**Kick-off memo: screw machine for small-motor assembly**

Our customers assemble small electric motors and still drive the cover screws by hand. We will offer them a floor-standing, four-spindle turntable screw machine with an unloading arm. One operator loads motors by hand. The machine drives all four screws and sets the motor on the customer's conveyor. Plan for 40 machines a year.

**The motor**
- The body is 60 x 52 mm and 54 mm high, up to 1 kg. An 8 mm shaft stands 36 mm above the middle of the cover.
- Four M3 x 10 pan-head screws sit on a 44 x 34 mm pattern in counterbores 2 mm deep, tightened to 0.6 N m.
- Later motors have patterns up to 50 x 40 mm. Resetting must need no new machined parts in the head.
- The painted body and ground shaft must not be marked.

**Duty and site**
- One motor every 8 s, including 3 s for hand loading.
- The conveyor's centreline runs 220 mm outside the cabinet's right side. Its height can be set from 700 to 850 mm.
- Floor space in use is at most 1.3 m wide and 1.2 m deep, console and arm included.
- With the arm off, two people must be able to move the machine through a doorway 0.9 m wide and 2.1 m high. Mass at most 300 kg.
- Supply: 230 V single phase, 1,300 W; air at 0.5 to 0.7 MPa.
- Operators lean on the front edge: allow 500 N.

**Safety**
- Electrics to EN 60204-1.
- The operator's hands must be kept out of the moving turntable and head, without a gate to open for every motor.
- After an emergency stop or a loss of air, neither the head nor a gripped motor may fall.

**Cost**
Parts and labour should stay under EUR 15,000 per machine, with no more than EUR 3,000 of dedicated tooling for the whole series.

The designer's answer:

**What the motor and the 8 seconds ask for**

Each screw needs 10 / 0.5 = 20 turns, which is 1.2 s at 1,000 rpm. With 0.6 s to index and 0.8 s for the head each way, the machine's share is 3.4 s. Loading brings it to 6.4 s. Unloading must therefore run beside the driving. The loads are four bits pressing on one motor, a 1 kg motor on the arm, a jammed head and a leaning operator.

**1. Four stations, with the operator far from the bits**

The front nest is loaded, a sensor checks the left one, screws are driven at the rear and the arm empties the right one. Three stations would do the work, but a missing motor would then be found only under the bits. The nests sit 150 mm from the dial's axis. They are phenolic laminate, which is softer than the motor's housing and needs no mould.

**2. A cam turns the dial and holds it**

A servo table would need another drive and would hold its position by current. A cam indexer holds by its shape, and a proximity switch reports dwell. Dial, nests and motors have about 0.32 kg m² of inertia. At a peak of 5.5 x 1.57 / 0.6² = 24 rad/s² they need about 8 N m. The gearmotor gives 15 N m at the cam, which turns three times as far as the dial. The dial is 10 mm aluminium to keep inertia low. A steel anvil 0.1 mm beneath it limits how far the bits' thrust can bend it.

**3. Large motors over a small screw pattern**

Each screw needs its own torque control, so one motor geared to four spindles loses. Servo motors with 60 mm flanges cannot stand over a 44 x 34 pattern. They stand on 62 mm centres and drive through jointed shafts that slant 7 degrees. Each gives 0.64 N m rated and 1.9 N m peak against 0.6 N m.

Each shaft telescopes 16 mm against a spring. The worst case, a screw standing on the cover with the bit on its head, takes 15.4 mm, so the cylinder never bears solidly on a bit. At 1.7 N/mm, with 14 mm of preload, the spring presses with 24 N at rest and 51 N at the end. Four bits press with 204 N at most.

**4. Noses that stop while the bits go on**

Sprung jaws, with their tips 2 mm above the cover, hold each blown screw. The nose plate lands on urethane pads, and the driver plate goes on for 80 mm. The screw is 6 mm into its hole before its head leaves the jaws. Each guide tube hangs in a slotted arm on a slotted rail, so the pattern opens to 50 x 40 with the same parts. With the head up, the noses clear the motors' shafts by 46 mm.

**5. Air for the head, and columns held at both ends**

A servo screw would stop anywhere, but the sprung shafts make that unnecessary. A 50 mm air cylinder costs less. At 0.5 MPa its rod side lifts with 0.5 x 1,650 = 820 N, against about 150 N of head and noses.

The bits push 123 mm in front of the 25 mm columns: 204 x 0.123 = 25 N m. Standing free, each column would lean about 0.5 mm at the driver plate (12.5 N m at 550 mm height). The bridge therefore clamps both columns and is bolted to a rail of the frame. In a jam at 0.7 MPa the cylinder pushes with 1,400 N, which bends each column with 86 N m, or 56 MPa.

**6. Lifting the motor by its shaft**

Gripping the body would need a wide gripper and fingers that reach between the nest's towers. The shaft stands free and measures 8 mm. Urethane pads with V-grooves close on it after 5.3 of their 7 mm. Air closes them with 60 N, and a spring in the gripper adds 30 N. With a friction of 0.5, they hold 90 N against 15 N for a motor being lifted. Air alone would let the motor go when the supply fails; the spring alone still holds 30 N.

A 10 mm lead screw would need 3,000 rpm for 500 mm/s, where a stepper is weak. The belt moves 75 mm a turn and needs 400 rpm. Accelerating about 3.4 kg at 5 m/s² takes 17 N; the drive gives 90. The lift is a 25 mm air cylinder giving 205 N for about 2 kg.

**7. A cabinet without large tooling**

A welded frame would need machining and painting after welding. Anodised 40 mm profile arrives finished and needs only sawing, drilling and tapping. Covers are 1.5 mm folded steel. The 12 mm steel table is the datum for indexer, columns and arm. A 500 N lean on its 82 mm overhang gives 41 N m, or 9 MPa over a 200 mm width. Four castors rated at 100 kg stand beside the levelling feet.

**8. Hands, stops and supplies**

A light curtain costs more than two buttons and still needs a start button. Two-hand control to ISO 13851 occupies both hands while dial and head move. Releasing either button brakes the dial and sends the head up. Check valves hold head and lift when air is dumped. The gripper's valve keeps its position and is fed ahead of the dump valve; if the supply itself fails, the gripper's spring holds the motor.

The front door has no lock, so terminals are finger-safe and trunks have lids. The solenoid valves stand in the rear bay, away from the electrics. Head cables rise in a duct to a free loop between two clips. Arm tubes run in a cable chain. Two bowl feeders behind the columns each serve the two noses on the far side, so that their hoses hang in wide loops.

**Making**

- Profile: sawn, and drilled and tapped in jigs where needed; the arm's post is also slotted.
- Covers: laser-cut, folded, powder coated; windows and left guard laser-cut from acrylic.
- Table: laser-cut from ground plate, then drilled, counterbored and slotted.
- Head and arm plates: milled from 6061, most of them in two set-ups.
- Columns: induction hardened, ground and chromed for ball bushings.
- Bit holders, slide sleeves and guide tubes: turned from 42CrMo4. Jaws: milled from tool steel, hardened and ground.
- Bought: indexer, motors, cylinders, gripper, belt module, bushings, joints, feeders, controls.

**Assembly and service**

1. Build the frame; add feet and castors.
2. Fit the floor with its valves, then the wired mounting plate.
3. Build table, indexer and gearmotor aside; bolt them in.
4. Fit the dial with ring and nests.
5. Fit deck, shelf and feeders.
6. Stand the columns; slide on nose plate and head, with the spring between them; clamp the bridge.
7. Bolt on the arm, then covers, doors, left guard and console.

One set screw frees a bit and another frees a nose. The bit is drawn out downward, with the dial stopped between two nests to give it room.

**Check against the brief**

- Cycle: 6.4 s by calculation; ramps, screw feeding and the arm's pick while both buttons are held to be tested.
- Torque: met with the 1.9 N m peak, as tightening is brief. The rated margin of 7% alone might not cover the joints' friction.
- Patterns to 50 x 40: met. Each nose moves out 3 mm each way; its slots leave 11 mm across and 38 mm along the rail.
- No marks: phenolic and urethane touch the motor; to be tested.
- Conveyor: met. The gripper reaches 237 mm outside the cabinet and sets motors down at 774 mm. A conveyor that runs on past the right rear door keeps that door from opening fully.
- Floor space: met, about 1.13 x 1.08 m, and at most 1.2 m deep with the console moved. The arm's guard must stay within the 0.17 m of width left.
- Doorway: met, 1,885 mm high and about 0.71 m wide with the arm and its guard off.
- Mass: estimated at 250 kg; to be weighed.
- Power: met. Spindles at speed take 4 x 67 W, dial and feeders 240 W, the 24 V supply 240 W: about 750 W of the 1,300 W, which leaves 550 W for losses.
- Air: met. At 0.5 MPa the head's cylinder lifts with 820 N against 150 N and the arm's with 205 N against 20 N; a regulator lowers any higher pressure.
- Leaning: met for the table, at 9 MPa against the steel's yield of 235 MPa. The console stands 40 mm further out, or up to 160 mm once moved, and will be leaned on too. So will the start buttons' shrouds, which stand 28 mm in front of it; to be tested with the 500 N. Moved, it no longer fits under the table's edge, so its new mounting must carry the 500 N; to be tested.
- EN 60204-1: missed by the amber reset button, which must become blue; the rest to be tested.
- Hands: missed; stopping time to be tested. The start buttons stand about 130 mm from the dial's rim, but ISO 13855 asks for 1.6 m/s times that time, and without shrouds for 250 mm more, which the console could not give even when moved. The buttons are 296 mm apart, near enough for the hand and elbow of one arm, so each cap lies 22 mm deep in a shroud with a 54 mm mouth. An elbow rounded to 30 mm would sink 30 - √(30² - 27²) = 17 mm into it; to be tested with real elbows. Before release, the console must move forward as the stopping time asks, within the 0.12 m of depth left. At most the buttons then stand 0.24 m from the rim, measured aslant, which allows a stop of 0.24 / 1.6 = 0.15 s; if it takes longer, the dial must also turn more slowly, for which the cycle has 1.6 s to spare. Two-hand control does not protect bystanders. A fixed clear guard closes the turntable's left, from the table up to the hood, but ends 53 mm behind the dial's front. The front stays open for loading, so a bystander can still reach in there, also round the guard; the operating instructions must keep others away from it. The right side is open, and the arm is unguarded, both over the right nest and outside the cabinet. Before release, fixed clear guards must close the right side and enclose the arm from the cabinet to the conveyor; their shape round the arm's travel and their mouth at the conveyor have to be worked out. Over the right nest, where the turning nests leave no room for a guard, the two-hand control must cover the arm too.
- Nothing falls: met for an emergency stop and a failed supply, missed for a burst tube. Check valves hold head and lift. After an emergency stop the gripper keeps its air; on loss of supply air its spring alone holds 30 N against the motor's 10 N. But the check valves stand on the frame, and a tube that bursts between valve and cylinder would drop the head or the lift. Check valves must therefore be screwed into the cylinders' own ports.
- Cost: not costed. Parts and labour must be priced against the EUR 15,000, and jigs and other dedicated tooling against the EUR 3,000, before release. Stock profile, folded sheet, air cylinders and jigs instead of moulds serve it.

Two more weak spots remain. The spindle springs reach 1.18 x 8 x 51 x 8.9 / (π x 1.1³) = 1,020 MPa, with 1.18 for the coils' curvature, so they are shot-peened and treated as wear parts. The tightest hose bends, at the front noses, must be tested with real screws.

The changes still required before release are not in the model yet: it has the console in its first position and mounting, its two-hand control does not cover the arm, its check valves stand away from the cylinders, its reset button is amber, and it lacks the guards for the right side and the arm.

design.py (build123d, millimetres) builds the pieces and their assembly, and ends with product, the parts list, where each made piece names the folder of its shop programs. Its other words: bodies: what moves as one, the first standing still; joins: how the copies of a body hold; joints: a tree, each at 0 in the pose drawn; stops: copies that meet at the end of a range; loops: pins that close a linkage; couples: gears, screws, belts and cables; followers: pushed along until they touch; springs: their two ends; cables: drawn only; order: each copy with the way it comes from, and how far; show: about six seconds of the product at work; carries: the load of its use; yearly: how many are made in a year; spec: the ratings, loads, sizes and flows of such a product; drives: what moves each axis; tools: tool points with their payload; unit: two parts of one bought reducer or screw. Part 1 of 5:

FILE: design.py
"""Four-spindle turntable screw machine with an unloading arm."""

import math
from collections import defaultdict
from contextlib import contextmanager
from itertools import accumulate

from build123d import *


RIGHT, BACK, UP = Vector(1, 0, 0), Vector(0, 1, 0), Vector(0, 0, 1)
LEFT, FRONT, DOWN = -RIGHT, -BACK, -UP
ORIGIN, SIDES, CUT = Vector(), (-1, 1), Mode.SUBTRACT


def grid(dx, dy, z=0.0, x=0.0, y=0.0):
    """The four corners of a rectangle about (x, y)."""
    return [Vector(x + i * dx / 2, y + k * dy / 2, z) for i in SIDES for k in SIDES]


def circle(d, count, z=0.0, first=0.0):
    """Evenly spaced points on a pitch circle."""
    return [Vector(d / 2, 0, z).rotate(Axis.Z, first + 360 * k / count) for k in range(count)]


def level(points, z):
    """The same pattern at height z."""
    return [Vector(Vector(p).X, Vector(p).Y, z) for p in points]


# Metric screws: pitch, clearance hole, cap head, counterbore, key
PITCH = {3: 0.5, 4: 0.7, 5: 0.8, 6: 1, 8: 1.25, 10: 1.5, 12: 1.75, 16: 2}
CLEAR = {3: 3.4, 4: 4.5, 5: 5.5, 6: 6.6, 8: 9, 10: 11, 12: 13}
HEAD = {3: 5.5, 4: 7, 5: 8.5, 6: 10, 8: 13, 10: 16, 12: 18}
COUNTERBORE = {3: 6.5, 4: 8, 5: 9.5, 6: 11, 8: 14}
KEY = {3: 2.5, 4: 3, 5: 4, 6: 5, 8: 6, 10: 8, 12: 10}
DOWEL_SEAT = {2: 1.98, 3: 2.98, 4: 3.98, 5: 4.98, 6: 5.99}  # reamers that grip an m6 dowel
DOWEL_SLIP = 6.02  # and the one that slips over a 6 mm dowel
DOWEL_PLAY = 1  # each way along a slot of that width

# Frame of 40 x 40 profile, slot 8
BAR, SLOT, LIP, SLOT_DEPTH, CORE, CORE_THREAD, KEY_HOLE = 40, 8.2, 3, 12, 10.25, 30, 7
HALF = BAR / 2
WIDTH, DEPTH, HEIGHT, FRAME_Z = 650, 920, 1730, 90
TABLE_Z, TABLE_T = 720, 12
DECK_Z = TABLE_Z - TABLE_T
SIDE_X = WIDTH / 2
POST_X, INNER_X = SIDE_X - HALF, SIDE_X - BAR
LOW_Z, HIGH_Z, TOP_Z = FRAME_Z + HALF, DECK_Z - HALF, HEIGHT - HALF
REAR_Y, MULLION_Y, TOWER_Y, HOOD_Y, HOOD_Z = DEPTH - HALF, 452, 568, 120, 1390
HOOD_RAIL_Y, DECK_RAIL_YS = 185, (640, 830)
HOOD_CORNER_R = 32
CONNECTOR_LEG, CONNECTOR_SCREWS = 26, [(BACK * 16, UP), (DOWN * 16, FRONT)]
FOOT_X, FOOT_YS, FOOT_PLATE_T, FOOT_OFFSET = 275, (107, 813), 8, 55
FOOT_BOLTS = [(POST_X - FOOT_X, y) for y in (-25, 97)]
CASTOR_X, CASTOR_GRID = 10, (44, 44)

# Sheet covers
SHEET, BEND_R, GAP, HEM, DOOR_FLANGE, HOOD_FLANGE = 1.5, 1.5, 1, 15, 12, 30
FOLD = SHEET + BEND_R
BLOCK_REACH, BLOCK_INSET = 12, 16
BAY_ZS, TOWER_ZS = (FRAME_Z + BAR, DECK_Z - BAR), (DECK_Z, HEIGHT - BAR)
FRONT_BAY, REAR_BAY, ACROSS = (BAR, MULLION_Y - HALF), (MULLION_Y + HALF, DEPTH - BAR), (-INNER_X, INNER_X)
FLOOR_YS, FLOOR_INSET = (BAR, DEPTH - BAR), 220
RECESS_YS, RECESS_ZS, RECESS_DEPTH = (128, 388), (312, 578), 82
AIR_X, AIR_Y, AIR_Z, OILER_PITCH, AIR_BOLTS = 283, 251, 461, 62, [(31, 32), (31, -44)]
GLAND_AT, SPARE_HOLE_AT = (566, 180), (519, 180)
FAN_AT, FAN_CUT, FAN_DEPTH = Vector(0, -130), (125, 125), 58  # from the middle of the left front panel
MAIN_SWITCH_AT, MAIN_SWITCH_BOLTS, MAIN_SWITCH_DEPTH = Vector(-100, 205), grid(36, 36), 60
PANE, PANE_LAP, STUD_OUT, STUD_FLANGE, WINDOW_R = 3, 30, 18, 1, 20
CHEEK_YS, ARCH_CENTRE, ARCH_R = (HOOD_Y + BAR, TOWER_Y - HALF), (222, 1021), 373
CHEEK_WINDOW, REAR_WINDOW = ((236, 476), (1497, 1642)), ((-125, 125), (950, 1500))
DOOR_WINDOWS = {1: ((715, 816), (955, 1444)), -1: ((715, 835), (955, 1444))}
HOOD_BOLT_ZS, CHEEK_FRONT_ZS, CHEEK_REAR_ZS = (1430, 1668), (1430, 1640), (1370, 1640)
# The clear guard on the turntable's left, in the machine's y and z
GUARD_T, GUARD_EDGE = 5, [(546, 698), (30, 698), (30, 1000), (125, 1425), (300, 1425), (546, 1330)]
GUARD_TABLE_BOLTS, GUARD_CHEEK_BOLTS = [(y, DECK_Z + TABLE_T / 2) for y in (70, 290, 480)], [(200, 1410), (510, 1295)]
DOOR_GAP, DOOR_ZS = 2, (FRAME_Z + BAR, DECK_Z - 2 * BAR)
SIDE_DOOR_YS = (TOWER_Y + HALF, DEPTH - BAR)
HINGE_H, HINGE_T, HINGE_REACH, HINGE_PITCH = 46, 6, 19, 24
FRONT_HINGE_ZS, SIDE_HINGE_ZS = (227, 536), (848, 1551)
FRONT_CATCH_Z, SIDE_CATCH_Z, FRONT_EARTH_Z, SIDE_EARTH_Z = 480, 1100, 350, 805
PULL_AT, PULL_CUT = (-236, 375), (34, 98)
SIDE_PULL_AT = (655, 1075)
SCREEN_AT, SCREEN_CUT = (151, 1558), (192, 138)
LAMP_AT, RESET_AT, BUTTON_HOLE = (-184, 1600), (-120, 1600), 22.3  # IEC 60947-5-1 panel hole

# Console
CONSOLE_W, CONSOLE_Y, CONSOLE_D, CONSOLE_H, CONSOLE_SLOPE = 410, -38, 84, 72, (44, 36)
START_XS, STOP_X, ROCKER_X, ROCKER_CUT = (-168, 168), -52, 70, (22, 30)
CONSOLE_BOLTS, SPARE_WAY_X = grid(370, 16, y=-20), 200

# Table, dial and nests
TABLE_YS, TABLE_CLIP = (-82, TOWER_Y - HALF - GAP), 16
TABLE_BOLT_YS = (HALF, 215, 520)
TABLE_WAYS, TABLE_WAY_D, TABLE_EARTH_AT = [Vector(s * 215, 517) for s in SIDES], 30, (160, 532)  # cable ways and earth screw
DIAL_Y, DIAL_D, DIAL_T, DIAL_GAP, DIAL_PILOT, DIAL_PCD = 222, 486, 10, 2, 30, 66
DIAL_Z = TABLE_Z + DIAL_GAP
DIAL_DOWEL = BACK * DIAL_PCD / 2  # with the pilot, it puts each nest within 0.15 of its station
DIAL_SLOT = [DIAL_DOWEL + BACK * s * DOWEL_PLAY for s in SIDES]  # radial, so that the dowel only clocks the dial
RING_T, RING_H, RING_FIRST, RING_SCREWS, RING_SEAM = 2, 20, -13.5, 8, 0.2
STATION_R = 150
NEST_W, NEST_L, NEST_H, NEST_STEP, NEST_TOWER = 100, 90, 96, 42, 35
NEST_POCKET, NEST_CORE_W, NEST_CORE_H, NEST_TIE_Z = (60, 52), 28, 35, 20
NEST_BOLTS, NEST_SEAT, NEST_DOWEL = [(32, -32), (38, 34)], 30, (32, -16)
NEST_PLACES = [Rot(0, 0, 90 * k) * Pos(0, -STATION_R, DIAL_T) for k in range(4)]
SENSOR_POST_AT, SENSOR_POST_H, SENSOR_Z = (-270, 250), 136, 826
SENSOR_PLATE_T, SENSOR_AT, SENSOR_HOLES = 3, Vector(52, -6), [(0, -10), (0, 10)]

# The part is a small motor of up to 1 kg. Its body fills the nest's pocket to the towers' tops, z 828;
# its shaft stands upright in the middle, to z 864, and the arm lifts it by that shaft
PART_Z, PART_SHAFT_D = DIAL_Z + DIAL_T + NEST_H, 8
SCREW_L, SCREW_HEAD_H = 10, 2.4  # four ISO 7045 M3 x 10 seat in counterbores 2 deep in its cover, at 0.6 N m

# Cam indexer under the table
CAM_Y, CAM_Z, CAM_SHAFT, INDEXER_W, INDEXER_SPIGOT = 70, -75, 18, 150, 110
INDEXER_BOLTS = grid(124, 174, y=20)
INDEXER_DOWELS, INDEXER_DOWEL_IN = [Vector(-62, -40), Vector(62, 80)], 11
# The first dowel locates the indexer; the second only clocks it, in a slot that points at the first
LOCATING_DOWEL, CLOCKING_DOWEL = (d + BACK * DIAL_Y for d in INDEXER_DOWELS)
TABLE_SLOT = [CLOCKING_DOWEL + (CLOCKING_DOWEL - LOCATING_DOWEL).normalized() * s * DOWEL_PLAY for s in SIDES]
ADAPTER_T = 12
ADAPTER_BOLTS, GEARHEAD_BOLTS = grid(130, 110, x=-35, y=-3), grid(74, 74)
DWELL_DROP, DWELL_BOLTS = 45, [(-12, -12), (12, -12)]
ANVIL_THREAD, ANVIL_HEAD, ANVIL_GAP = (12, 1, 28), 1.5, 0.1

# Head: plates have their origin under the middle of the spindles
SPINDLE_Y = DIAL_Y + STATION_R
COLUMN_D, COLUMN_L, COLUMN_X, COLUMN_BACK, COLUMN_SEAT = 25, 1000, 90, 123, 5
COLUMN_Y = SPINDLE_Y + COLUMN_BACK
COLUMNS = [(s * COLUMN_X, COLUMN_BACK) for s in SIDES]
PLATE_W, PLATE_YS, PLATE_T = 230, (-130, 158), 15
NOSE_PLATE_Z, DRIVER_PLATE_Z, BRIDGE_Z, MOTOR_PLATE_T = 987, 1349, 1615, 10
HEAD_STROKE = (-80, 80)
BUSHING_D, BUSHING_L, BUSHING_FLANGE, BUSHING_PCD = 40, 112, 8, 51  # LMK25L
BUSHING_BOLTS = [Vector(c) + p for c in COLUMNS for p in circle(BUSHING_PCD, 4, first=45)]
PAD_H, COLLAR_H = 18, 14
BRIDGE_YS, BRIDGE_SCREW_YS = (-35, 60), (22, 46)
TIE_Z, TIE_BACK, TONGUE_W = BRIDGE_Z - HALF, TOWER_Y - COLUMN_Y, 130  # the bridge's tongue is bolted to a rail between the tower posts
TIE_BOLTS = [Vector(x, TIE_BACK) for x in (-50, 0, 50)]
TIE_SLOTS = [(b + FRONT * 2, b + BACK * 2) for b in TIE_BOLTS]  # so that the frame pulls no column out of plumb
CYLINDER_L, CYLINDER_GRID, CYLINDER_SPIGOT, PUSH_ROD_L = 255, (48, 48), 38, 140
HANGER_D, HANGER_STUDS = 12, (14, 30)
HANGER_L = DRIVER_PLATE_Z - NOSE_PLATE_Z + PAD_H
HEAD_SPRING = dict(wire=1.8, outer=18, active_coils=70, free_length=400, fitted_length=DRIVER_PLATE_Z - NOSE_PLATE_Z - PLATE_T)
MOTOR_PLATE_BOLTS = grid(180, 100)
MOTOR_PLATE_DOWELS, MOTOR_EARTH_AT = [(-90, 0), (90, 0)], (-78, 22)
CLIP_AT, CLIP_PILLAR_H, CLIP_D, CLIP_EYE, LOOP_LEG = (-95, 82), 140, 21, Vector(21, 0, 12.5), 88  # the motor cables' service loop
NOSE_RAIL_X, NOSE_RAIL_T, NOSE_RAIL_YS, NOSE_ARM_T = 48, 10, (-114, 90), 12
NOSE_RAIL_SLOT, NOSE_ARM_SLOT = ((0, -55), (0, 55)), ((15, 0), (41, 0))

# Spindles
MOTORS, BITS = grid(62, 62), grid(44, 34)
SERVO_PILOT, SERVO_PCD, SERVO_SHAFT = 50, 70, 14  # 60 mm servo flange
MOTOR_Z = DRIVER_PLATE_Z + PLATE_T + MOTOR_PLATE_T
UPPER_JOINT_Z, LOWER_JOINT_Z, YOKE_L, YOKE_BORE, YOKE_SOCKET, YOKE_SHANK = 1311, 1172, 18, 6, 11, (8, 14)
SHAFT_L = (MOTORS[0] - BITS[0] + UP * (UPPER_JOINT_Z - LOWER_JOINT_Z)).length
FLAT, YOKE_PIN_AT, RUNNING = 0.5, 5, 0.04
HOLDER_D, HOLDER_L, BIT_D, BIT_L = 10, 118, 4, 160
BIT_SOCKET, BIT_HEX, BIT_HEX_L, BIT_MOUTH, BIT_GROOVE_AT, CHIP_ROOM = 29, BIT_D + 0.05, 12, 4.7, 4, 3  # for a 4 mm hexagon power bit
BIT_LOW_Z = LOWER_JOINT_Z - YOKE_L - HOLDER_L + BIT_SOCKET - BIT_L + HEAD_STROKE[0]
# With the cylinder at its end a seated screw takes 1.5 of the float, one that does not start 11.5,
# and one that stands on the cover with the bit on top of its head 15.4: the cylinder never bears solidly on a bit.
FLOAT = math.ceil(PART_Z + SCREW_L + SCREW_HEAD_H - BIT_LOW_Z)
SLEEVE_L, SLEEVE_REAMED, SLIDE_ROD_L, CROSS_PIN_AT = 68, 52, 81, 58
FLOAT_SPRING = dict(wire=1.1, outer=10, active_coils=12.5, free_length=50, fitted_length=SHAFT_L - 2 * YOKE_L - SLEEVE_L)  # 24 to 51 N on the bit
TUBE_D, TUBE_BORE, TUBE_SPIGOT, TUBE_PLUG, BUSH_L = 14, 5, (13, 12), (8, 16), 32
ARM_TOP_Z = NOSE_PLATE_Z + PLATE_T + NOSE_RAIL_T + NOSE_ARM_T
NOSE_Z = PART_Z + 2  # a screw is 6 into its hole before its head leaves the jaws
NOSE_ZS, NOSE_HALF, NOSE_SCREW_AT = (18, 62), 7, 4
TUBE_L = ARM_TOP_Z + TUBE_SPIGOT[1] - (NOSE_Z + NOSE_ZS[1] - TUBE_PLUG[1])
FEED_BORE, FEED_ANGLE, FEED_Z, FEED_END, FEED_SEAT, FEED_MOUTH, FEED_TUBE = 6.2, 30, 22, 0.5, 28, 36, (8, 36)
FEED_WAY, HOSE_GRIP = UP.rotate(Axis.Y, FEED_ANGLE), 12
JAW_W, JAW_L, JAW_PIVOT, JAW_OUT, JAW_TAIL, JAW_SPRING_Z, JAW_SWING = 10, 54, (10.3, 40), 13.5, 8.5, 49.5, 6.1
JAW_CUP_Z, JAW_CUP_D, JAW_RAMP, JAW_RISE, JAW_RELIEF_W = 8, 6, 30, 1.4, 3
JAW_THROAT_Z = JAW_CUP_Z - JAW_RISE / math.tan(math.radians(JAW_RAMP))
JAW_GROOVE = [UP * (NOSE_ZS[0] + 4), UP * JAW_CUP_Z, Vector(0, -JAW_RISE, JAW_THROAT_Z), Vector(0, -JAW_RISE, -4)]  # cup, ramp and throat
JAW_RELIEF = [(0, y, NOSE_ZS[0] + 1) for y in (-2, NOSE_HALF)]  # clears the nose's corner
# The jaws hold a screw against 3 N. Its head swings them 2 degrees, and the springs work from 620 to 740 MPa
JAW_SPRING = dict(wire=0.5, outer=3.8, active_coils=4, free_length=7, fitted_length=5.3)
JAW_SEAT, JAW_SEAT_D, JAW_SEAT_R = (0, NOSE_HALF + JAW_SPRING["fitted_length"], JAW_SPRING_Z), JAW_SPRING["outer"] + 0.6, 0.5

# Unloading arm
ARM_POST_AT, ARM_Z, ARM_FOOT_T, GUSSET_T = (279, 385), 1072, 12, 6
ARM_FOOT_XS, ARM_FOOT_YS, ARM_FOOT_BOLTS = (-49, 40), (-26, 91), grid(44, 36, x=-12, y=58)
ARM_POST_H = ARM_Z + BAR - TABLE_Z - ARM_FOOT_T
POST_SLOT_ZS, POST_SLOT_W = (243, ARM_POST_H - HALF), 14  # no wider than the profile's hollow
GUSSET_H, GUSSET_BOLT_ZS, GUSSET_FOOT_YS = 198, (36, 104, 172), (14, 74)
BEAM_X, BEAM_L, BEAM_Y = 146, 600, ARM_POST_AT[1] - BAR
MODULE_X, MODULE_L, MODULE_END, MODULE_W, MODULE_BOLT_XS = 118, 636, 51, 45, (200, 380, 530, 680)
MODULE_ROD_AT, MODULE_CLAMP_X = (-33, 15), 290
PULLEY_R, BELT_T, BELT_W, BELT_LEAD = 11.5, 2, 15, 75  # 15 teeth, 5M
PULLEY_SPAN = MODULE_L - MODULE_END
STEPPER_Z, STEPPER_GRID = 66, (47.14, 47.14)  # NEMA 23
CHAIN_X, CHAIN_PITCH, CHAIN_W, CHAIN_H, CHAIN_WALL, CHAIN_BOLT = 327, 33, 23, 25, 1.8, 40
CHAIN_LYING, CHAIN_BENDS, CHAIN_SWING = 5, [0] * 11 + [45] * 3, 60
CHAIN_RISE = sum(CHAIN_PITCH * math.sin(math.radians(a)) for a in accumulate(CHAIN_BENDS))
CARRIAGE_X, CARRIAGE_Y, CARRIAGE_W, CARRIAGE_T, CARRIAGE_ZS = 623, 278, 88, 10, (-48, 72)
CARRIAGE_BOLTS = [(s * x, z) for s in SIDES for x, z in ((34, 33), (34, -25), (11, -37))]
TRAVERSE = (-400, 20)
BRACKET_T, BRACKET_L, BRACKET_BOLT_XS = 12, 72, (-33, -3, 27)
LIFT_X, GUIDE_X, GRIPPER_X, LIFT_BAR_Z, LIFT_BAR_T, LIFT_STROKE = -28, 24, -81, 1098, 12, 125
LIFT_REACH = CARRIAGE_Y - CARRIAGE_T - DIAL_Y
GUIDE_D, GUIDE_L, GUIDE_BUSHING_D, GUIDE_PCD = 10, 212, 19, 29  # LMK10L
HOSE_POST_AT, HOSE_POST_H, CHAIN_BRACKET_BOLTS = (-21, -16), 70, [(20, -6), (34, -6)]
GRIPPER_H, GRIPPER_BOLTS, GRIP_OPEN, GRIP_STROKE = 73, [(0, -10), (0, 10)], 24, 7
FINGER_W, FINGER_T, FINGER_ZS, FINGER_BOLT_ZS, PAD_BOLTS = 28, 9, (-60, -4), (-10, -22), [(-9, -52), (9, -52)]
# Lowered, the pads lie at z 840 to 856, 16 apart, round the part's shaft. Their upright 90 degree grooves meet it after 5.3 of the 7 stroke.
GRIP_PAD_H, GRIP_PAD_T, GRIP_VEE, PAD_SEAT = 15, 16, 3, 8
GRIP_SHUT = GRIP_OPEN - GRIP_PAD_T + GRIP_VEE - PART_SHAFT_D / math.sqrt(2)
PINION_R = 5

# Feeder shelf and duct
DECK_T, SHELF_Z, SHELF_T, SHELF_YS, PILLAR_X = 3, 825, 12, (TOWER_Y - HALF + GAP, 860), 240
PILLARS = [(s * PILLAR_X, y) for s in SIDES for y in DECK_RAIL_YS]
DUCT_AT, DUCT_Z, DUCT_W, DUCT_L, EARTH_X = (-25, 580), DECK_Z - 3, 40, 786, 36
DUCT_SCREW = Vector(0, -DUCT_W / 2, SHELF_Z + SHELF_T / 2 - DUCT_Z)
FEEDERS = [Pos(-125, 725) * Rot(0, 0, -76), Pos(125, 725)]
FEEDER_FEET, ESCAPEMENT_AT, OUTLET_PITCH = circle(110, 3, first=90), (90, -115), 16
FEEDER_R, BOWL_Z, BOWL_HUB, ESCAPEMENT_BOLT_ZS, ESCAPEMENT_SEAT = 75, 98, 14, (28, 46), 105

# Electrical mounting plate
MOUNT_T, MOUNT_ZS, MOUNT_EAR = 4, (150, 640), (POST_X + 10, 215)
MOUNT_Y, MOUNT_BOLTS = MULLION_Y + HALF, [(s * POST_X, z) for s in SIDES for z in (-195, 0, 195)]
TERMINAL_PITCH, TERMINAL_OUT, ROW_ZS = 9, 22, (300, 516)
TRUNK_W, TRUNK_L, TRUNK_X, TRUNK_ZS, RISER_X, TRUNK_BOLT = 40, 522, -18, (174, 426, 606), 264, 180
TRUNK_MOUTH, RISER_L = 26, TRUNK_ZS[-1] - TRUNK_ZS[0] + TRUNK_W
TRUNKS = [Pos(TRUNK_X, z) for z in TRUNK_ZS] + [Pos(RISER_X, (TRUNK_ZS[0] + TRUNK_ZS[-1]) / 2) * Rot(0, 0, 90)]
DRIVE_XS, DRIVE_EAR = {"Servo drive": (-252, -198, -144, -90), "Stepper drive": (-45,)}, 7
DIN_L, DIN_BOLT = 260, 120
DIN_RAILS = {
    (-153, ROW_ZS[1]): ["PLC", "Safety relay", "Two-hand relay"],
    (108, ROW_ZS[1]): ["Breaker", "Mains filter", "Contactor", "Contactor", "Feeder controller", "Feeder controller"],
    (108, ROW_ZS[0]): ["Terminal block", "Distribution block", "Motor relay", "Fuse block", "Power supply"],
}
CASES = {  # terminals across, height, depth
    "Servo drive": (5, 150, 150), "Stepper drive": (3, 100, 80), "PLC": (18, 100, 80), "Safety relay": (5, 100, 114), "Two-hand relay": (6, 100, 114),
    "Breaker": (4, 85, 72), "Mains filter": (5, 90, 66), "Contactor": (5, 78, 86), "Motor relay": (2, 90, 98), "Feeder controller": (5, 100, 110),
    "Terminal block": (9, 60, 48), "Distribution block": (6, 60, 48), "Fuse block": (5, 72, 62), "Power supply": (7, 125, 114),
}
EARTH_STUD_AT, PLUG_AT = (45, 215), (60, 930, 18)
# The valves stand in the rear bay. The fan blows filtered air over the drives, past the plate's top and out at the rear vents, so no oil mist comes forward.
MANIFOLD_AT, MANIFOLD_BOLT, VALVE_XS = (130, 720), 62, [19 * (k - 2.5) for k in range(6)]
HOOD_VALVE_Y, LIFT_VALVE_Z, THROTTLES = 215, 420, [(0, 22), (0, 37)]


# ---------------------------------------------------------------- features

def at(point, z=UP, x=None):
    """A place whose z axis points along z."""
    z = Vector(z)
    return Location(Plane(point, x_dir=x or (BACK if abs(z.X) > 0.999 else RIGHT - z * z.X), z_dir=z))


def spot(place, *point):
    """Where a point of a placed piece lies."""
    return (place * Pos(Vector(*point))).position


def heading(place, way):
    """Where a direction of a placed piece points."""
    return spot(place, way) - place.position


def middle(span):
    return (span[0] + span[1]) / 2


def extent(span):
    return span[1] - span[0]


def about(size, centre=0.0):
    return centre - size / 2, centre + size / 2


def inset(span, by):
    return span[0] + by, span[1] - by


def block(xs, ys, zs, mode=Mode.ADD):
    with Locations((middle(xs), middle(ys), middle(zs))):
        Box(abs(extent(xs)), abs(extent(ys)), abs(extent(zs)), mode=mode)


def rods(d, starts, way, length, mode=Mode.ADD):
    with Locations([at(p, way) for p in starts]):
        Cylinder(d / 2, length, align=(Align.CENTER, Align.CENTER, Align.MIN), mode=mode)


def holes(d, starts, way, depth):
    rods(d, starts, way, depth, CUT)


def tapped(m, starts, way, depth, pitch=None):
    """Blind threads, drilled three pitches deeper."""
    pitch = pitch or PITCH[m]
    holes(m, starts, way, depth)
    holes(m - pitch, starts, way, depth + 3 * pitch)


def counterbored(m, starts, way, depth, sink):
    holes(CLEAR[m], starts, way, depth)
    holes(COUNTERBORE[m], starts, way, sink)


def countersunk(m, starts, way, depth):
    """Holes for ISO 10642 heads."""
    holes(CLEAR[m], starts, way, depth)
    with Locations([at(p, way) for p in starts]):
        Cone(1.12 * m, m / 2, 0.62 * m, align=(Align.CENTER, Align.CENTER, Align.MIN), mode=CUT)


def screw_heads(d, starts, way):
    """The socket heads of a bought unit's own screws."""
    rods(d, starts, way, d / 4)
    for start in starts:
        hexagon(d / 2, Vector(start) + way * d / 4, -way, d / 5, CUT)


def seam(size, plane):
    """The joint line round a cover of that size."""
    with BuildSketch(mode=Mode.PRIVATE) as ring:
        Rectangle(size[0] + 2, size[1] + 2)
        Rectangle(size[0] - 1, size[1] - 1, mode=CUT)
    extrude(plane * ring.sketch, 0.3, both=True, mode=CUT)


def outline(points):
    """A face through points (u, v) or (u, v, corner radius)."""
    face = Face(Wire.make_polygon([p[:2] for p in points]))
    for u, v, radius in (p for p in points if len(p) == 3 and p[2]):
        face = face.fillet_2d(radius, [face.vertices().sort_by_distance((u, v, 0))[0]])
    return face


def prism(points, span, plane=Plane.XY, mode=Mode.ADD):
    extrude(plane.offset(span[0]) * outline(points), extent(span), dir=plane.z_dir, mode=mode)


def slab(xs, ys, zs, radius, mode=Mode.ADD):
    """A block with rounded upright corners."""
    prism([(xs[i], ys[k], radius) for i, k in ((0, 0), (1, 0), (1, 1), (0, 1))], zs, mode=mode)


def hexagon(across, start, way, length, mode=Mode.ADD):
    prism([(p.X, p.Y) for p in circle(across / math.cos(math.pi / 6), 6)], (0, length), Plane(at(start, way)), mode)


def oblong(a, b, width, span, plane=Plane.XY, mode=CUT):
    """A round-ended slot between two centres."""
    a, b = Vector(a), Vector(b)
    with BuildSketch(mode=Mode.PRIVATE) as shape:
        SlotCenterPoint((a + b) / 2, b, width)
    extrude(plane.offset(span[0]) * shape.sketch, extent(span), dir=plane.z_dir, mode=mode)


def turned(profile, place=Location(), mode=Mode.ADD):
    """Revolves (r, z) points about the place's z axis."""
    revolve(place * (Plane.XZ * outline(profile)), Axis(place.position, heading(place, UP)), mode=mode)


def tube(outer, inner, length, z=0.0):
    rods(outer, [(0, 0, z)], UP, length)
    holes(inner, [(0, 0, z)], UP, length)


def bent(points, span, plane, t=SHEET):
    """Folded sheet: points follow its outer face and turn left at each bend."""
    ways = [(Vector(b) - Vector(a)).normalized() for a, b in zip(points, points[1:])]
    normals = [UP.cross(w) for w in (ways[0], *ways, ways[-1])]
    inner = [Vector(p) + (a + b) * (t / (1 + a.dot(b))) for p, a, b in zip(points, normals, normals[1:])]
    bends = [0, *[1] * (len(points) - 2), 0]
    outside = [(*p, (BEND_R + t) * k) for p, k in zip(points, bends)]
    prism(outside + [(p.X, p.Y, BEND_R * k) for p, k in zip(inner, bends)][::-1], span, plane)


def flange(a, b, height):
    """Folds the edge a-b of a sheet toward -z; the sheet lies left of the edge, its face on z = 0."""
    a, b = Vector(a), Vector(b)
    along = (b - a).normalized()
    bent([(FOLD + 1, 0), (0, 0), (0, -height)], (0, (b - a).length), Plane(a, x_dir=UP.cross(along), z_dir=along))


def tray(xs, ys, height, sides=True):
    """A panel with its face on z = 0, flanged at top and bottom, and at the sides if asked."""
    (x0, x1), (y0, y1) = inset(xs, FOLD * sides), inset(ys, FOLD)
    block((x0, x1), (y0, y1), (-SHEET, 0))
    flange((x0, ys[0]), (x1, ys[0]), height)
    flange((x1, ys[1]), (x0, ys[1]), height)
    if sides:
        flange((xs[1], y0), (xs[1], y1), height)
        flange((xs[0], y1), (xs[0], y0), height)


# ---------------------------------------------------------------- frame

def slot_room(turn, x=0.0):
    """The T-slot in the face that lies `turn` degrees round from +y."""
    half = [(SLOT / 2, HALF + 1), (SLOT / 2, HALF - LIP), (10.5, HALF - LIP), (10.5, 12.5), (6, HALF - SLOT_DEPTH)]
    return Pos(x, 0) * Rot(0, 0, turn) * outline(half + [(-u, v) for u, v in half[::-1]])


def profile_section(cells=1):
    """40 x 40 or 40 x 80 profile: slot 8, M12 cores, M5 corner cores."""
    cores = [(k - (cells - 1) / 2) * BAR for k in range(cells)]
    rooms = [slot_room(t, x) for x in cores for t in (0, 180)] + [slot_room(90, cores[0]), slot_room(-90, cores[-1])]
    if cells == 2:
        quarter = [(9.5, 5.5), (7, 8.5), (7, HALF - LIP)]
        half = [(u, -v) for u, v in quarter[::-1]] + quarter
        rooms.append(outline(half + [(-u, -v) for u, v in half]))
    with BuildSketch() as section:
        RectangleRounded(cells * BAR, BAR, 1.5)
        add(rooms, mode=CUT)
        with Locations([(x, 0) for x in cores]):
            Circle(CORE / 2, mode=CUT)
        with Locations(grid(cells * BAR - 9, BAR - 9)):
            Circle(2.1, mode=CUT)
    return section.sketch


def corner_section():
    """Quarter-round 40 x 40 profile with two slots."""
    skin = outline([(-HALF, -HALF, 1.5), (HALF, -HALF, HOOD_CORNER_R), (HALF, HALF, 1.5), (-HALF, HALF, 1.5)])
    rooms = [slot_room(0), slot_room(90), outline([(-9, -16.5), (1, -13.5), (8.5, -8.5), (13.5, -1), (16.5, 9), (13, 9), (8.5, 4), (8.5, -3), (3, -8.5), (-4, -8.5), (-9, -13)])]
    with BuildSketch() as section:
        add(skin)
        add(rooms, mode=CUT)
        Circle(CORE / 2, mode=CUT)
    return section.sketch


def profile(length, cells=1, tap_start=True, tap_end=True, keys_x=(), keys_y=()):
    """A length of profile along z, with tapped cores and key holes for the connecting screws."""
    extrude(profile_section(cells), length)
    cores = [((k - (cells - 1) / 2) * BAR, 0) for k in range(cells)]
    if tap_start:
        holes(12, cores, UP, CORE_THREAD)
    if tap_end:
        holes(12, level(cores, length), DOWN, CORE_THREAD)
    for z in keys_x:
        holes(KEY_HOLE, [(-HALF, 0, z)], RIGHT, BAR)
    for z in keys_y:
        holes(KEY_HOLE, [(0, -HALF, z)], BACK, BAR)


def make_front_post():
    low, high, length = (z - FRAME_Z for z in (LOW_Z, HIGH_Z, DECK_Z))
    with BuildPart() as p:
        profile(length, 1, False, False, (low, high - BAR, high), (low, high))
        holes(12, [(0, 0, length)], DOWN, 15)
    return p.part


def make_rear_post():
    rails = [z - FRAME_Z for z in (LOW_Z, HIGH_Z, TOP_Z)]
    with BuildPart() as p:
        profile(HEIGHT - FRAME_Z, 1, False, False, rails, rails)
    return p.part


def make_mullion():
    with BuildPart() as p:
        profile(extent(BAY_ZS))
    return p.part


def make_tower_post():
    with BuildPart() as p:
        profile(extent(TOWER_ZS), keys_x=[TIE_Z - DECK_Z])
    return p.part


def make_low_side_rail():
    with BuildPart() as p:
        profile(DEPTH - 2 * BAR, keys_y=[MULLION_Y - BAR])
    return p.part


def make_high_side_rail():
    with BuildPart() as p:
        profile(DEPTH - 2 * BAR, keys_x=[y - BAR for y in DECK_RAIL_YS], keys_y=[MULLION_Y - BAR, TOWER_Y - BAR])
    return p.part


def make_top_side_rail():
    with BuildPart() as p:
        profile(DEPTH - BAR - CHEEK_YS[0], tap_start=False, keys_x=[HOOD_RAIL_Y - CHEEK_YS[0]], keys_y=[TOWER_Y - CHEEK_YS[0]])
    return p.part


def make_cross_rail():
    with BuildPart() as p:
        profile(extent(ACROSS))
    return p.part


def make_front_rail():
    with BuildPart() as p:
        profile(extent(ACROSS), 2)
        holes(13, [(0, -HALF, INNER_X)], BACK, BAR)  # the console's cable way
        holes(CLEAR[8], [(0, -HALF, INNER_X + SPARE_WAY_X)], BACK, BAR)
    return p.part


def make_hood_corner():
    with BuildPart() as p:
        extrude(corner_section(), HEIGHT - HOOD_Z)
    return p.part


def strip_section():
    """PVC cover strip for slot 8; its barbs catch under the lips."""
    leg = SLOT / 2 - 0.05
    half = [(4.2, 1), (5.2, 0.6), (5.2, 0), (leg, 0), (leg, -LIP), (leg + 0.45, -LIP), (leg - 0.2, -LIP - 2), (leg - 1, -LIP - 2), (leg - 1, 0)]
    return outline(half[::-1] + [(-u, v) for u, v in half])


def make_slot_strip(length):
    with BuildPart() as p:
        extrude(strip_section(), length, dir=UP)
    return p.part


def make_foot_plate():
    with BuildPart() as p:
        slab((-40, 44), (-77, 111), about(FOOT_PLATE_T), 5)
        holes(16, [(0, -FOOT_OFFSET, -FOOT_PLATE_T / 2)], UP, FOOT_PLATE_T)
        holes(6, grid(*CASTOR_GRID, -FOOT_PLATE_T / 2, CASTOR_X, FOOT_OFFSET), UP, FOOT_PLATE_T)
        holes(CLEAR[8], level(FOOT_BOLTS, -FOOT_PLATE_T / 2), UP, FOOT_PLATE_T)
    return p.part


# ---------------------------------------------------------------- covers
# A cover has its origin in the middle of its opening, its face on z = 0 and +z outward.

def within(xs, ys, point, z=0.0):
    """A point of the machine's face, measured from the middle of the opening xs, ys."""
    return Vector(point[0] - middle(xs), point[1] - middle(ys), z)


def panel_bolts(xs, ys, by=BLOCK_INSET):
    return grid(extent(xs) - 2 * BLOCK_REACH, extent(ys) - 2 * by)


def screwed_panel(xs, ys, by=BLOCK_INSET):
    tray(about(extent(xs) - 2 * GAP), about(extent(ys) - 2 * GAP), HEM, sides=False)
    holes(CLEAR[5], panel_bolts(xs, ys, by), DOWN, SHEET)


def window_studs(window):
    return grid(extent(window[0]) + 2 * STUD_OUT, extent(window[1]) + 2 * STUD_OUT)


def window_centre(xs, ys, window, side=1):
    centre = within(xs, ys, (middle(window[0]), middle(window[1])))
    return Vector(side * centre.X, centre.Y)


def cut_window(xs, ys, window):
    centre = window_centre(xs, ys, window)
    slab(about(extent(window[0]), centre.X), about(extent(window[1]), centre.Y), (-SHEET, 0), WINDOW_R, CUT)


def cut_out(centre, size):
    block(about(size[0], centre.X), about(size[1], centre.Y), (-SHEET, 0), CUT)


def make_left_front_panel():
    with BuildPart() as p:
        screwed_panel(FRONT_BAY, BAY_ZS)
        cut_out(FAN_AT, FAN_CUT)
        holes(12, [MAIN_SWITCH_AT], DOWN, SHEET)
        holes(CLEAR[4], [MAIN_SWITCH_AT + b for b in MAIN_SWITCH_BOLTS], DOWN, SHEET)
    return p.part


def make_air_panel():
    with BuildPart() as p:
        screwed_panel(FRONT_BAY, BAY_ZS)
        cut_out(window_centre(FRONT_BAY, BAY_ZS, (RECESS_YS, RECESS_ZS)), (extent(RECESS_YS), extent(RECESS_ZS)))
    return p.part


def make_air_recess():
    """Its back faces +z, into the cabinet, so that x runs toward the machine's front."""
    port = within(RECESS_YS, RECESS_ZS, (AIR_Y, AIR_Z))
    xs = about(extent(RECESS_YS) + 2 * SHEET)
    with BuildPart() as p:
        tray(xs, about(extent(RECESS_ZS) + 2 * SHEET), RECESS_DEPTH)
        holes(CLEAR[5], [(-port.X - u, port.Y + v) for u, v in AIR_BOLTS], DOWN, SHEET)
        holes(20, [(xs[0], port.Y, SIDE_X - RECESS_DEPTH - SHEET - AIR_X - 4)], RIGHT, SHEET)
    return p.part


def make_left_rear_panel():
    with BuildPart() as p:
        screwed_panel(REAR_BAY, BAY_ZS)
    return p.part


def make_mains_panel():
    with BuildPart() as p:
        screwed_panel(REAR_BAY, BAY_ZS)
        holes(16.3, [within(REAR_BAY, BAY_ZS, GLAND_AT)], DOWN, SHEET)
        holes(22, [within(REAR_BAY, BAY_ZS, SPARE_HOLE_AT)], DOWN, SHEET)
    return p.part


def make_vent_panel():
    with BuildPart() as p:
        screwed_panel(ACROSS, BAY_ZS)
        for centre in grid(240, 300):
            for row in range(-2, 3):
                oblong(centre + (-70, 16 * row), centre + (70, 16 * row), 6, (-SHEET, 0))
    return p.part


def make_back_panel():
    with BuildPart() as p:
        screwed_panel(ACROSS, TOWER_ZS)
        cut_window(ACROSS, TOWER_ZS, REAR_WINDOW)
    return p.part


def make_floor_pan():
    with BuildPart() as p:
        screwed_panel(ACROSS, FLOOR_YS, FLOOR_INSET)
        holes(CLEAR[5], [within(ACROSS, FLOOR_YS, MANIFOLD_AT) + RIGHT * s * MANIFOLD_BOLT for s in SIDES], DOWN, SHEET)
    return p.part


def door(xs, ys, hinge_zs):
    """A folded door, hinged at its +x edge."""
    tray(about(extent(xs) - 2 * DOOR_GAP), about(extent(ys) - 2 * DOOR_GAP), DOOR_FLANGE)
    bolts = [(xs[1] + HALF - 2 * HINGE_REACH, z + s * HINGE_PITCH / 2) for z in hinge_zs for s in SIDES]
    holes(CLEAR[6], [within(xs, ys, b) for b in bolts], DOWN, SHEET)


def make_front_door():
    with BuildPart() as p:
        door(ACROSS, DOOR_ZS, FRONT_HINGE_ZS)
        cut_out(within(ACROSS, DOOR_ZS, PULL_AT), PULL_CUT)
    return p.part


def make_right_door():
    with BuildPart() as p:
        door(SIDE_DOOR_YS, TOWER_ZS, SIDE_HINGE_ZS)
        cut_window(SIDE_DOOR_YS, TOWER_ZS, DOOR_WINDOWS[1])
        cut_out(within(SIDE_DOOR_YS, TOWER_ZS, SIDE_PULL_AT), PULL_CUT)
    return p.part


def make_left_door():
    with BuildPart() as p:
        door(SIDE_DOOR_YS, TOWER_ZS, SIDE_HINGE_ZS)
        cut_window(SIDE_DOOR_YS, TOWER_ZS, DOOR_WINDOWS[-1])
        cut_out(within(SIDE_DOOR_YS, TOWER_ZS, SIDE_PULL_AT), PULL_CUT)
        mirror(about=Plane.YZ, mode=Mode.REPLACE)
    return p.part


HOOD_ZS, CHEEK_ZS = (HOOD_Z, HEIGHT), (HOOD_Z, HEIGHT - BAR - GAP)


def make_hood_face():
    with BuildPart() as p:
        tray(ACROSS, about(extent(HOOD_ZS)), HOOD_FLANGE)
        cut_out(within(ACROSS, HOOD_ZS, SCREEN_AT), SCREEN_CUT)
        holes(BUTTON_HOLE, [within(ACROSS, HOOD_ZS, b) for b in (LAMP_AT, RESET_AT)], DOWN, SHEET)
        holes(CLEAR[6], [within(ACROSS, HOOD_ZS, (-INNER_X, z), -HALF) for z in HOOD_BOLT_ZS], RIGHT, extent(ACROSS))
    return p.part


def arch_z(y):
    return ARCH_CENTRE[1] + math.sqrt(ARCH_R**2 - (y - ARCH_CENTRE[0]) ** 2)


def make_right_cheek():
    (x0, x1), top = about(extent(CHEEK_YS)), extent(CHEEK_ZS) / 2
    front, rear = (round(arch_z(y)) + 6 - middle(CHEEK_ZS) for y in inset(CHEEK_YS, FOLD))
    with BuildPart() as p:
        block((x0 + FOLD, x1 - FOLD), (rear - 3, top - FOLD), (-SHEET, 0))
        holes(2 * ARCH_R, [within(CHEEK_YS, CHEEK_ZS, ARCH_CENTRE)], DOWN, SHEET)
        flange((x1 - FOLD, top), (x0 + FOLD, top), HOOD_FLANGE)
        flange((x0, top - FOLD), (x0, front), HOOD_FLANGE)
        flange((x1, rear - 3), (x1, top - FOLD), HOOD_FLANGE)
        holes(CLEAR[6], [(x0, z - middle(CHEEK_ZS), -HALF) for z in CHEEK_FRONT_ZS], RIGHT, SHEET)
        holes(CLEAR[6], [(x1, z - middle(CHEEK_ZS), -HALF) for z in CHEEK_REAR_ZS], LEFT, SHEET)
        cut_window(CHEEK_YS, CHEEK_ZS, CHEEK_WINDOW)
    return p.part


def make_left_cheek():
    right = make_right_cheek()
    with BuildPart() as p:
        mirror(right, about=Plane.YZ)
        holes(CLEAR[5], [(middle(CHEEK_YS) - y, z - middle(CHEEK_ZS)) for y, z in GUARD_CHEEK_BOLTS], DOWN, SHEET)
    return p.part


ARCH_ANGLES = [math.degrees(math.acos((y - ARCH_CENTRE[0]) / ARCH_R)) for y in inset(CHEEK_YS, 2 * FOLD)][::-1]


def rolled(radius, t, zs, angle):
    """A strip rolled about z, symmetric about +x."""
    section = Rot(0, 0, -angle / 2) * (Plane.XZ * outline([(radius, zs[0]), (radius + t, zs[0]), (radius + t, zs[1]), (radius, zs[1])]))
    revolve(section, Axis.Z, angle)


def make_arch_strip():
    with BuildPart() as p:
        rolled(ARCH_R, SHEET, about(HOOD_FLANGE - SHEET), extent(ARCH_ANGLES))
    return p.part


def make_pane(window):
    with BuildPart() as p:
        slab(about(extent(window[0]) + 2 * PANE_LAP), about(extent(window[1]) + 2 * PANE_LAP), (-PANE, 0), 5)
        holes(7, window_studs(window), DOWN, PANE)
    return p.part


def make_side_guard():
    """Origin on the floor under the cabinet's front left corner; x runs toward the operator, y is up."""
    with BuildPart() as p:
        prism([(-y, z, 10) for y, z in GUARD_EDGE], (0, GUARD_T))
        holes(7, [(-y, z) for y, z in GUARD_TABLE_BOLTS + GUARD_CHEEK_BOLTS], UP, GUARD_T)
    return p.part


# The console has its origin on its rear top edge; its section lies in y and z.
CONSOLE_SECTION = [(0, -CONSOLE_H), (0, 0), (CONSOLE_SLOPE[0] - CONSOLE_D, 0), (-CONSOLE_D, -CONSOLE_SLOPE[1]), (-CONSOLE_D, -CONSOLE_H)]
DESK = at((0, CONSOLE_SLOPE[0] / 2 - CONSOLE_D, -CONSOLE_SLOPE[1] / 2), Vector(0, -CONSOLE_SLOPE[1], CONSOLE_SLOPE[0]).normalized())


def make_console():
    with BuildPart() as p:
        bent(CONSOLE_SECTION, about(CONSOLE_W), Plane.YZ)
        holes(BUTTON_HOLE, [spot(DESK, x, 0) for x in (*START_XS, STOP_X)], heading(DESK, DOWN), SHEET)
        with Locations(DESK * Pos(ROCKER_X, 0)):
            Box(*ROCKER_CUT, 4 * SHEET, mode=CUT)
        holes(CLEAR[5], CONSOLE_BOLTS, DOWN, SHEET)
        holes(20, [(0, 0, -BAR)], FRONT, SHEET)  # cable way
    return p.part


def make_console_end():
    with BuildPart() as p:
        prism([(y, z, FOLD * (z > -CONSOLE_H)) for y, z in CONSOLE_SECTION], about(SHEET))
    return p.part


def make_console_cover():
    with BuildPart() as p:
        slab(about(CONSOLE_W + 2 * SHEET), (-CONSOLE_D, 0), (-SHEET, 0), 1.5)
        holes(CLEAR[5], CONSOLE_BOLTS, DOWN, SHEET)
    return p.part


# ---------------------------------------------------------------- table and dial

def make_table():
    """Origin on the top face, over the middle of the cabinet's front."""
    (y0, y1), c = TABLE_YS, TABLE_CLIP
    columns = [(s * COLUMN_X, COLUMN_Y) for s in SIDES]
    with BuildPart() as p:
        prism([(c - SIDE_X, y0), (SIDE_X - c, y0), (SIDE_X, y0 + c), (SIDE_X, y1), (-SIDE_X, y1), (-SIDE_X, y0 + c)], (-TABLE_T, 0))
        holes(INDEXER_SPIGOT + 1, [(0, DIAL_Y)], DOWN, TABLE_T)
        holes(TABLE_WAY_D, TABLE_WAYS, DOWN, TABLE_T)
        counterbored(8, [(s * POST_X, y) for s in SIDES for y in TABLE_BOLT_YS], DOWN, TABLE_T, 8)
        counterbored(8, [b + BACK * DIAL_Y for b in INDEXER_BOLTS], DOWN, TABLE_T, 8)
        holes(DOWEL_SLIP, [LOCATING_DOWEL], DOWN, TABLE_T)
        oblong(*TABLE_SLOT, DOWEL_SLIP, (-TABLE_T, 0))
        holes(COLUMN_D, columns, DOWN, COLUMN_SEAT)
        holes(CLEAR[10], columns, DOWN, TABLE_T)
        holes(ANVIL_THREAD[0], [(0, SPINDLE_Y)], DOWN, TABLE_T)
        holes(CLEAR[12], [Vector(SENSOR_POST_AT) + BACK * s * HALF for s in SIDES], DOWN, TABLE_T)
        holes(8, [b + ARM_POST_AT for b in ARM_FOOT_BOLTS], DOWN, TABLE_T)
        holes(5, [TABLE_EARTH_AT, *(b + BACK * CONSOLE_Y for b in CONSOLE_BOLTS)], DOWN, TABLE_T)
        tapped(5, [(-SIDE_X, y, z - TABLE_Z) for y, z in GUARD_TABLE_BOLTS], RIGHT, 12)
    return p.part


def make_anvil():
    """Backs the dial under the spindles; a tommy bar sets its gap from below, and a nut locks it."""
    m, pitch, length = ANVIL_THREAD
    with BuildPart() as p:
        turned([(0, -length), *stud(m, 0, -length, pitch)[::-1], (12, 0), (12, ANVIL_HEAD - 0.5), (11.5, ANVIL_HEAD), (0, ANVIL_HEAD)])
        holes(4, [(-m / 2, 0, 4.5 - length)], RIGHT, m)
    return p.part


def make_adapter_plate():
    with BuildPart() as p:
        slab((-115, 50), (-71, 65), (0, ADAPTER_T), 5)
        holes(32, [ORIGIN], UP, ADAPTER_T)
        holes(CLEAR[8], ADAPTER_BOLTS, UP, ADAPTER_T)
        holes(6, GEARHEAD_BOLTS, UP, ADAPTER_T)
    return p.part


def make_dwell_flag():
    with BuildPart() as p:
        rods(40, [ORIGIN], UP, 12)
        rolled(15, 15, (0, 12), 70)
        fillet([e for e in p.edges().filter_by(Axis.Z) if e.center().X > 0 and abs(e.center().Y) > 1], 3.5)
        holes(CAM_SHAFT, [ORIGIN], UP, 12)
        holes(6, [(-20, 0, 6)], RIGHT, 20)
    return p.part


def make_dwell_bracket():
    with BuildPart() as p:
        block(about(40), (-20, -FOLD), (-SHEET, 0))
        flange((20, 0), (-20, 0), 34)
        holes(CLEAR[5], DWELL_BOLTS, DOWN, SHEET)
        holes(12.3, [(0, 0, -20)], FRONT, SHEET)
    return p.part


def make_dial():
    blocks = [nest * Rot(0, 0, turn) for nest in NEST_PLACES for turn in (0, 180)]
    with BuildPart() as p:
        tube(DIAL_D, DIAL_PILOT, DIAL_T)
        holes(CLEAR[8], circle(DIAL_PCD, 6), UP, DIAL_T)
        oblong(*DIAL_SLOT, DOWEL_SLIP, (0, DIAL_T))
        holes(6, [spot(b, bolt) for b in blocks for bolt in NEST_BOLTS], DOWN, DIAL_T)
        holes(DOWEL_SEAT[5], [spot(b, NEST_DOWEL) for b in blocks], DOWN, DIAL_T)
        for way in circle(2, RING_SCREWS, first=RING_FIRST):
            tapped(4, [way * DIAL_D / 2 + UP * DIAL_T / 2], -way, 10)
    return p.part


def make_guard_ring():
    """Its seam stays open, so that it springs over the dial and its screws draw it shut."""
    with BuildPart() as p:
        rolled(DIAL_D / 2, RING_T, (0, RING_H), 360 - RING_SEAM)
        for way in circle(2, RING_SCREWS, first=180 / RING_SCREWS):
            holes(CLEAR[4], [way * (DIAL_D / 2 - 1) + UP * DIAL_T / 2], way, RING_T + 2)
    return p.part


def make_nest_block():
    """Half a nest, about the nest's centre: a step with a tower on one corner of the pocket."""
    x, y, (px, py) = NEST_W / 2, NEST_L / 2, (v / 2 for v in NEST_POCKET)
    with BuildPart() as p:
        prism([(px, y - NEST_TOWER), (x, y - NEST_TOWER), (x, y), (0, y), (0, py), (px, py, 9)], (NEST_STEP, NEST_H))
        block((0, NEST_CORE_W / 2), (-y, y), (0, NEST_STEP + 2), CUT)
        block((NEST_CORE_W / 2, x), (-y, y), (0, NEST_STEP))
        holes(CLEAR[6], NEST_BOLTS, UP, NEST_H)
        holes(12.5, level(NEST_BOLTS, NEST_SEAT), UP, NEST_H)
        holes(5, [NEST_DOWEL], UP, 12)
        counterbored(5, [(x, 0, NEST_TIE_Z)], LEFT, x, 6)
    return p.part


def make_nest_core():
    with BuildPart() as p:
        block(about(NEST_CORE_W), about(NEST_L), (0, NEST_CORE_H))
        holes(5, [(-NEST_CORE_W / 2, 0, NEST_TIE_Z)], RIGHT, NEST_CORE_W)
        tapped(5, [(0, -NEST_L / 2, NEST_TIE_Z)], BACK, 12)
    return p.part


def make_sensor_post():
    with BuildPart() as p:
        profile(SENSOR_POST_H, 2, tap_end=False)
    return p.part


def make_sensor_plate():
    with BuildPart() as p:
        slab((-12, 64), about(44), (0, SENSOR_PLATE_T), 3)
        oblong((0, 0), (24, 0), CLEAR[6], (0, SENSOR_PLATE_T))
        holes(3, [SENSOR_AT + h for h in SENSOR_HOLES], UP, SENSOR_PLATE_T)
    return p.part

# ---------------------------------------------------------------- head

def make_column():
    with BuildPart() as p:
        rods(COLUMN_D - RUNNING, [ORIGIN], UP, COLUMN_L)
        chamfer(p.edges().filter_by(GeomType.CIRCLE), 1)
        tapped(10, [ORIGIN], UP, 24)
    return p.part


def head_plate():
    slab(about(PLATE_W), PLATE_YS, (0, PLATE_T), 10)
    holes(BUSHING_D, COLUMNS, UP, PLATE_T)
    holes(5, BUSHING_BOLTS, UP, PLATE_T)


def lead_in(part, d, size=0.5):
    """Chamfers both mouths of every bore of that diameter."""
    chamfer([e for e in part.edges().filter_by(GeomType.CIRCLE) if e.is_closed and abs(e.radius - d / 2) < 1e-6], size)


def make_driver_plate():
    with BuildPart() as p:
        head_plate()
        slab(about(140), (-95, 70), (0, PLATE_T), 10, CUT)
        holes(8.5, [(0, COLUMN_BACK)], UP, PLATE_T)
        holes(6, [*MOTOR_PLATE_BOLTS, CLIP_AT], UP, PLATE_T)
        holes(DOWEL_SEAT[4], MOTOR_PLATE_DOWELS, UP, PLATE_T)
        lead_in(p, BUSHING_D)
    return p.part


def make_motor_plate():
    with BuildPart() as p:
        slab(about(210), about(136), (0, MOTOR_PLATE_T), 4)
        holes(SERVO_PILOT, MOTORS, UP, MOTOR_PLATE_T)
        holes(4, [m + b for m in MOTORS for b in circle(SERVO_PCD, 4, first=45)], UP, MOTOR_PLATE_T)
        holes(CLEAR[6], MOTOR_PLATE_BOLTS, UP, MOTOR_PLATE_T)
        holes(4.1, MOTOR_PLATE_DOWELS, UP, MOTOR_PLATE_T)
        holes(5, [MOTOR_EARTH_AT], UP, MOTOR_PLATE_T)
        lead_in(p, SERVO_PILOT)
    return p.part


def make_nose_plate():
    with BuildPart() as p:
        head_plate()
        slab(about(140), (-100, 76), (0, PLATE_T), 10, CUT)
        holes(HANGER_D + 0.5, [(0, COLUMN_BACK)], UP, PLATE_T)
        holes(6, [(s * NOSE_RAIL_X, y) for s in SIDES for y in NOSE_RAIL_YS], UP, PLATE_T)
        lead_in(p, BUSHING_D)
    return p.part


def make_bridge():
    """Origin between the columns; two slits let the cross screws clamp them, and the tongue ties them to the frame."""
    (front, rear), x, tongue = BRIDGE_YS, PLATE_W / 2, TONGUE_W / 2
    half = [(x, front, 4), (x, rear, 4), (tongue, rear, 10), (tongue, TIE_BACK + 15, 4)]
    with BuildPart() as p:
        prism(half + [(-u, v, r) for u, v, r in half[::-1]], (0, PLATE_T))
        for ends in TIE_SLOTS:
            oblong(*ends, CLEAR[6], (0, PLATE_T))
        holes(CYLINDER_SPIGOT, [ORIGIN], UP, PLATE_T)
        lead_in(p, CYLINDER_SPIGOT)
        holes(CLEAR[6], grid(*CYLINDER_GRID), UP, PLATE_T)
        for s in SIDES:
            holes(COLUMN_D, [(s * COLUMN_X, 0)], UP, PLATE_T)
            block(about(3.2, s * COLUMN_X), (0, BRIDGE_YS[1]), (0, PLATE_T), CUT)
            mouths = [(s * PLATE_W / 2, y, PLATE_T / 2) for y in BRIDGE_SCREW_YS]
            tapped(6, mouths, LEFT * s, 43)
            holes(CLEAR[6], mouths, LEFT * s, PLATE_W / 2 - COLUMN_X)
    return p.part
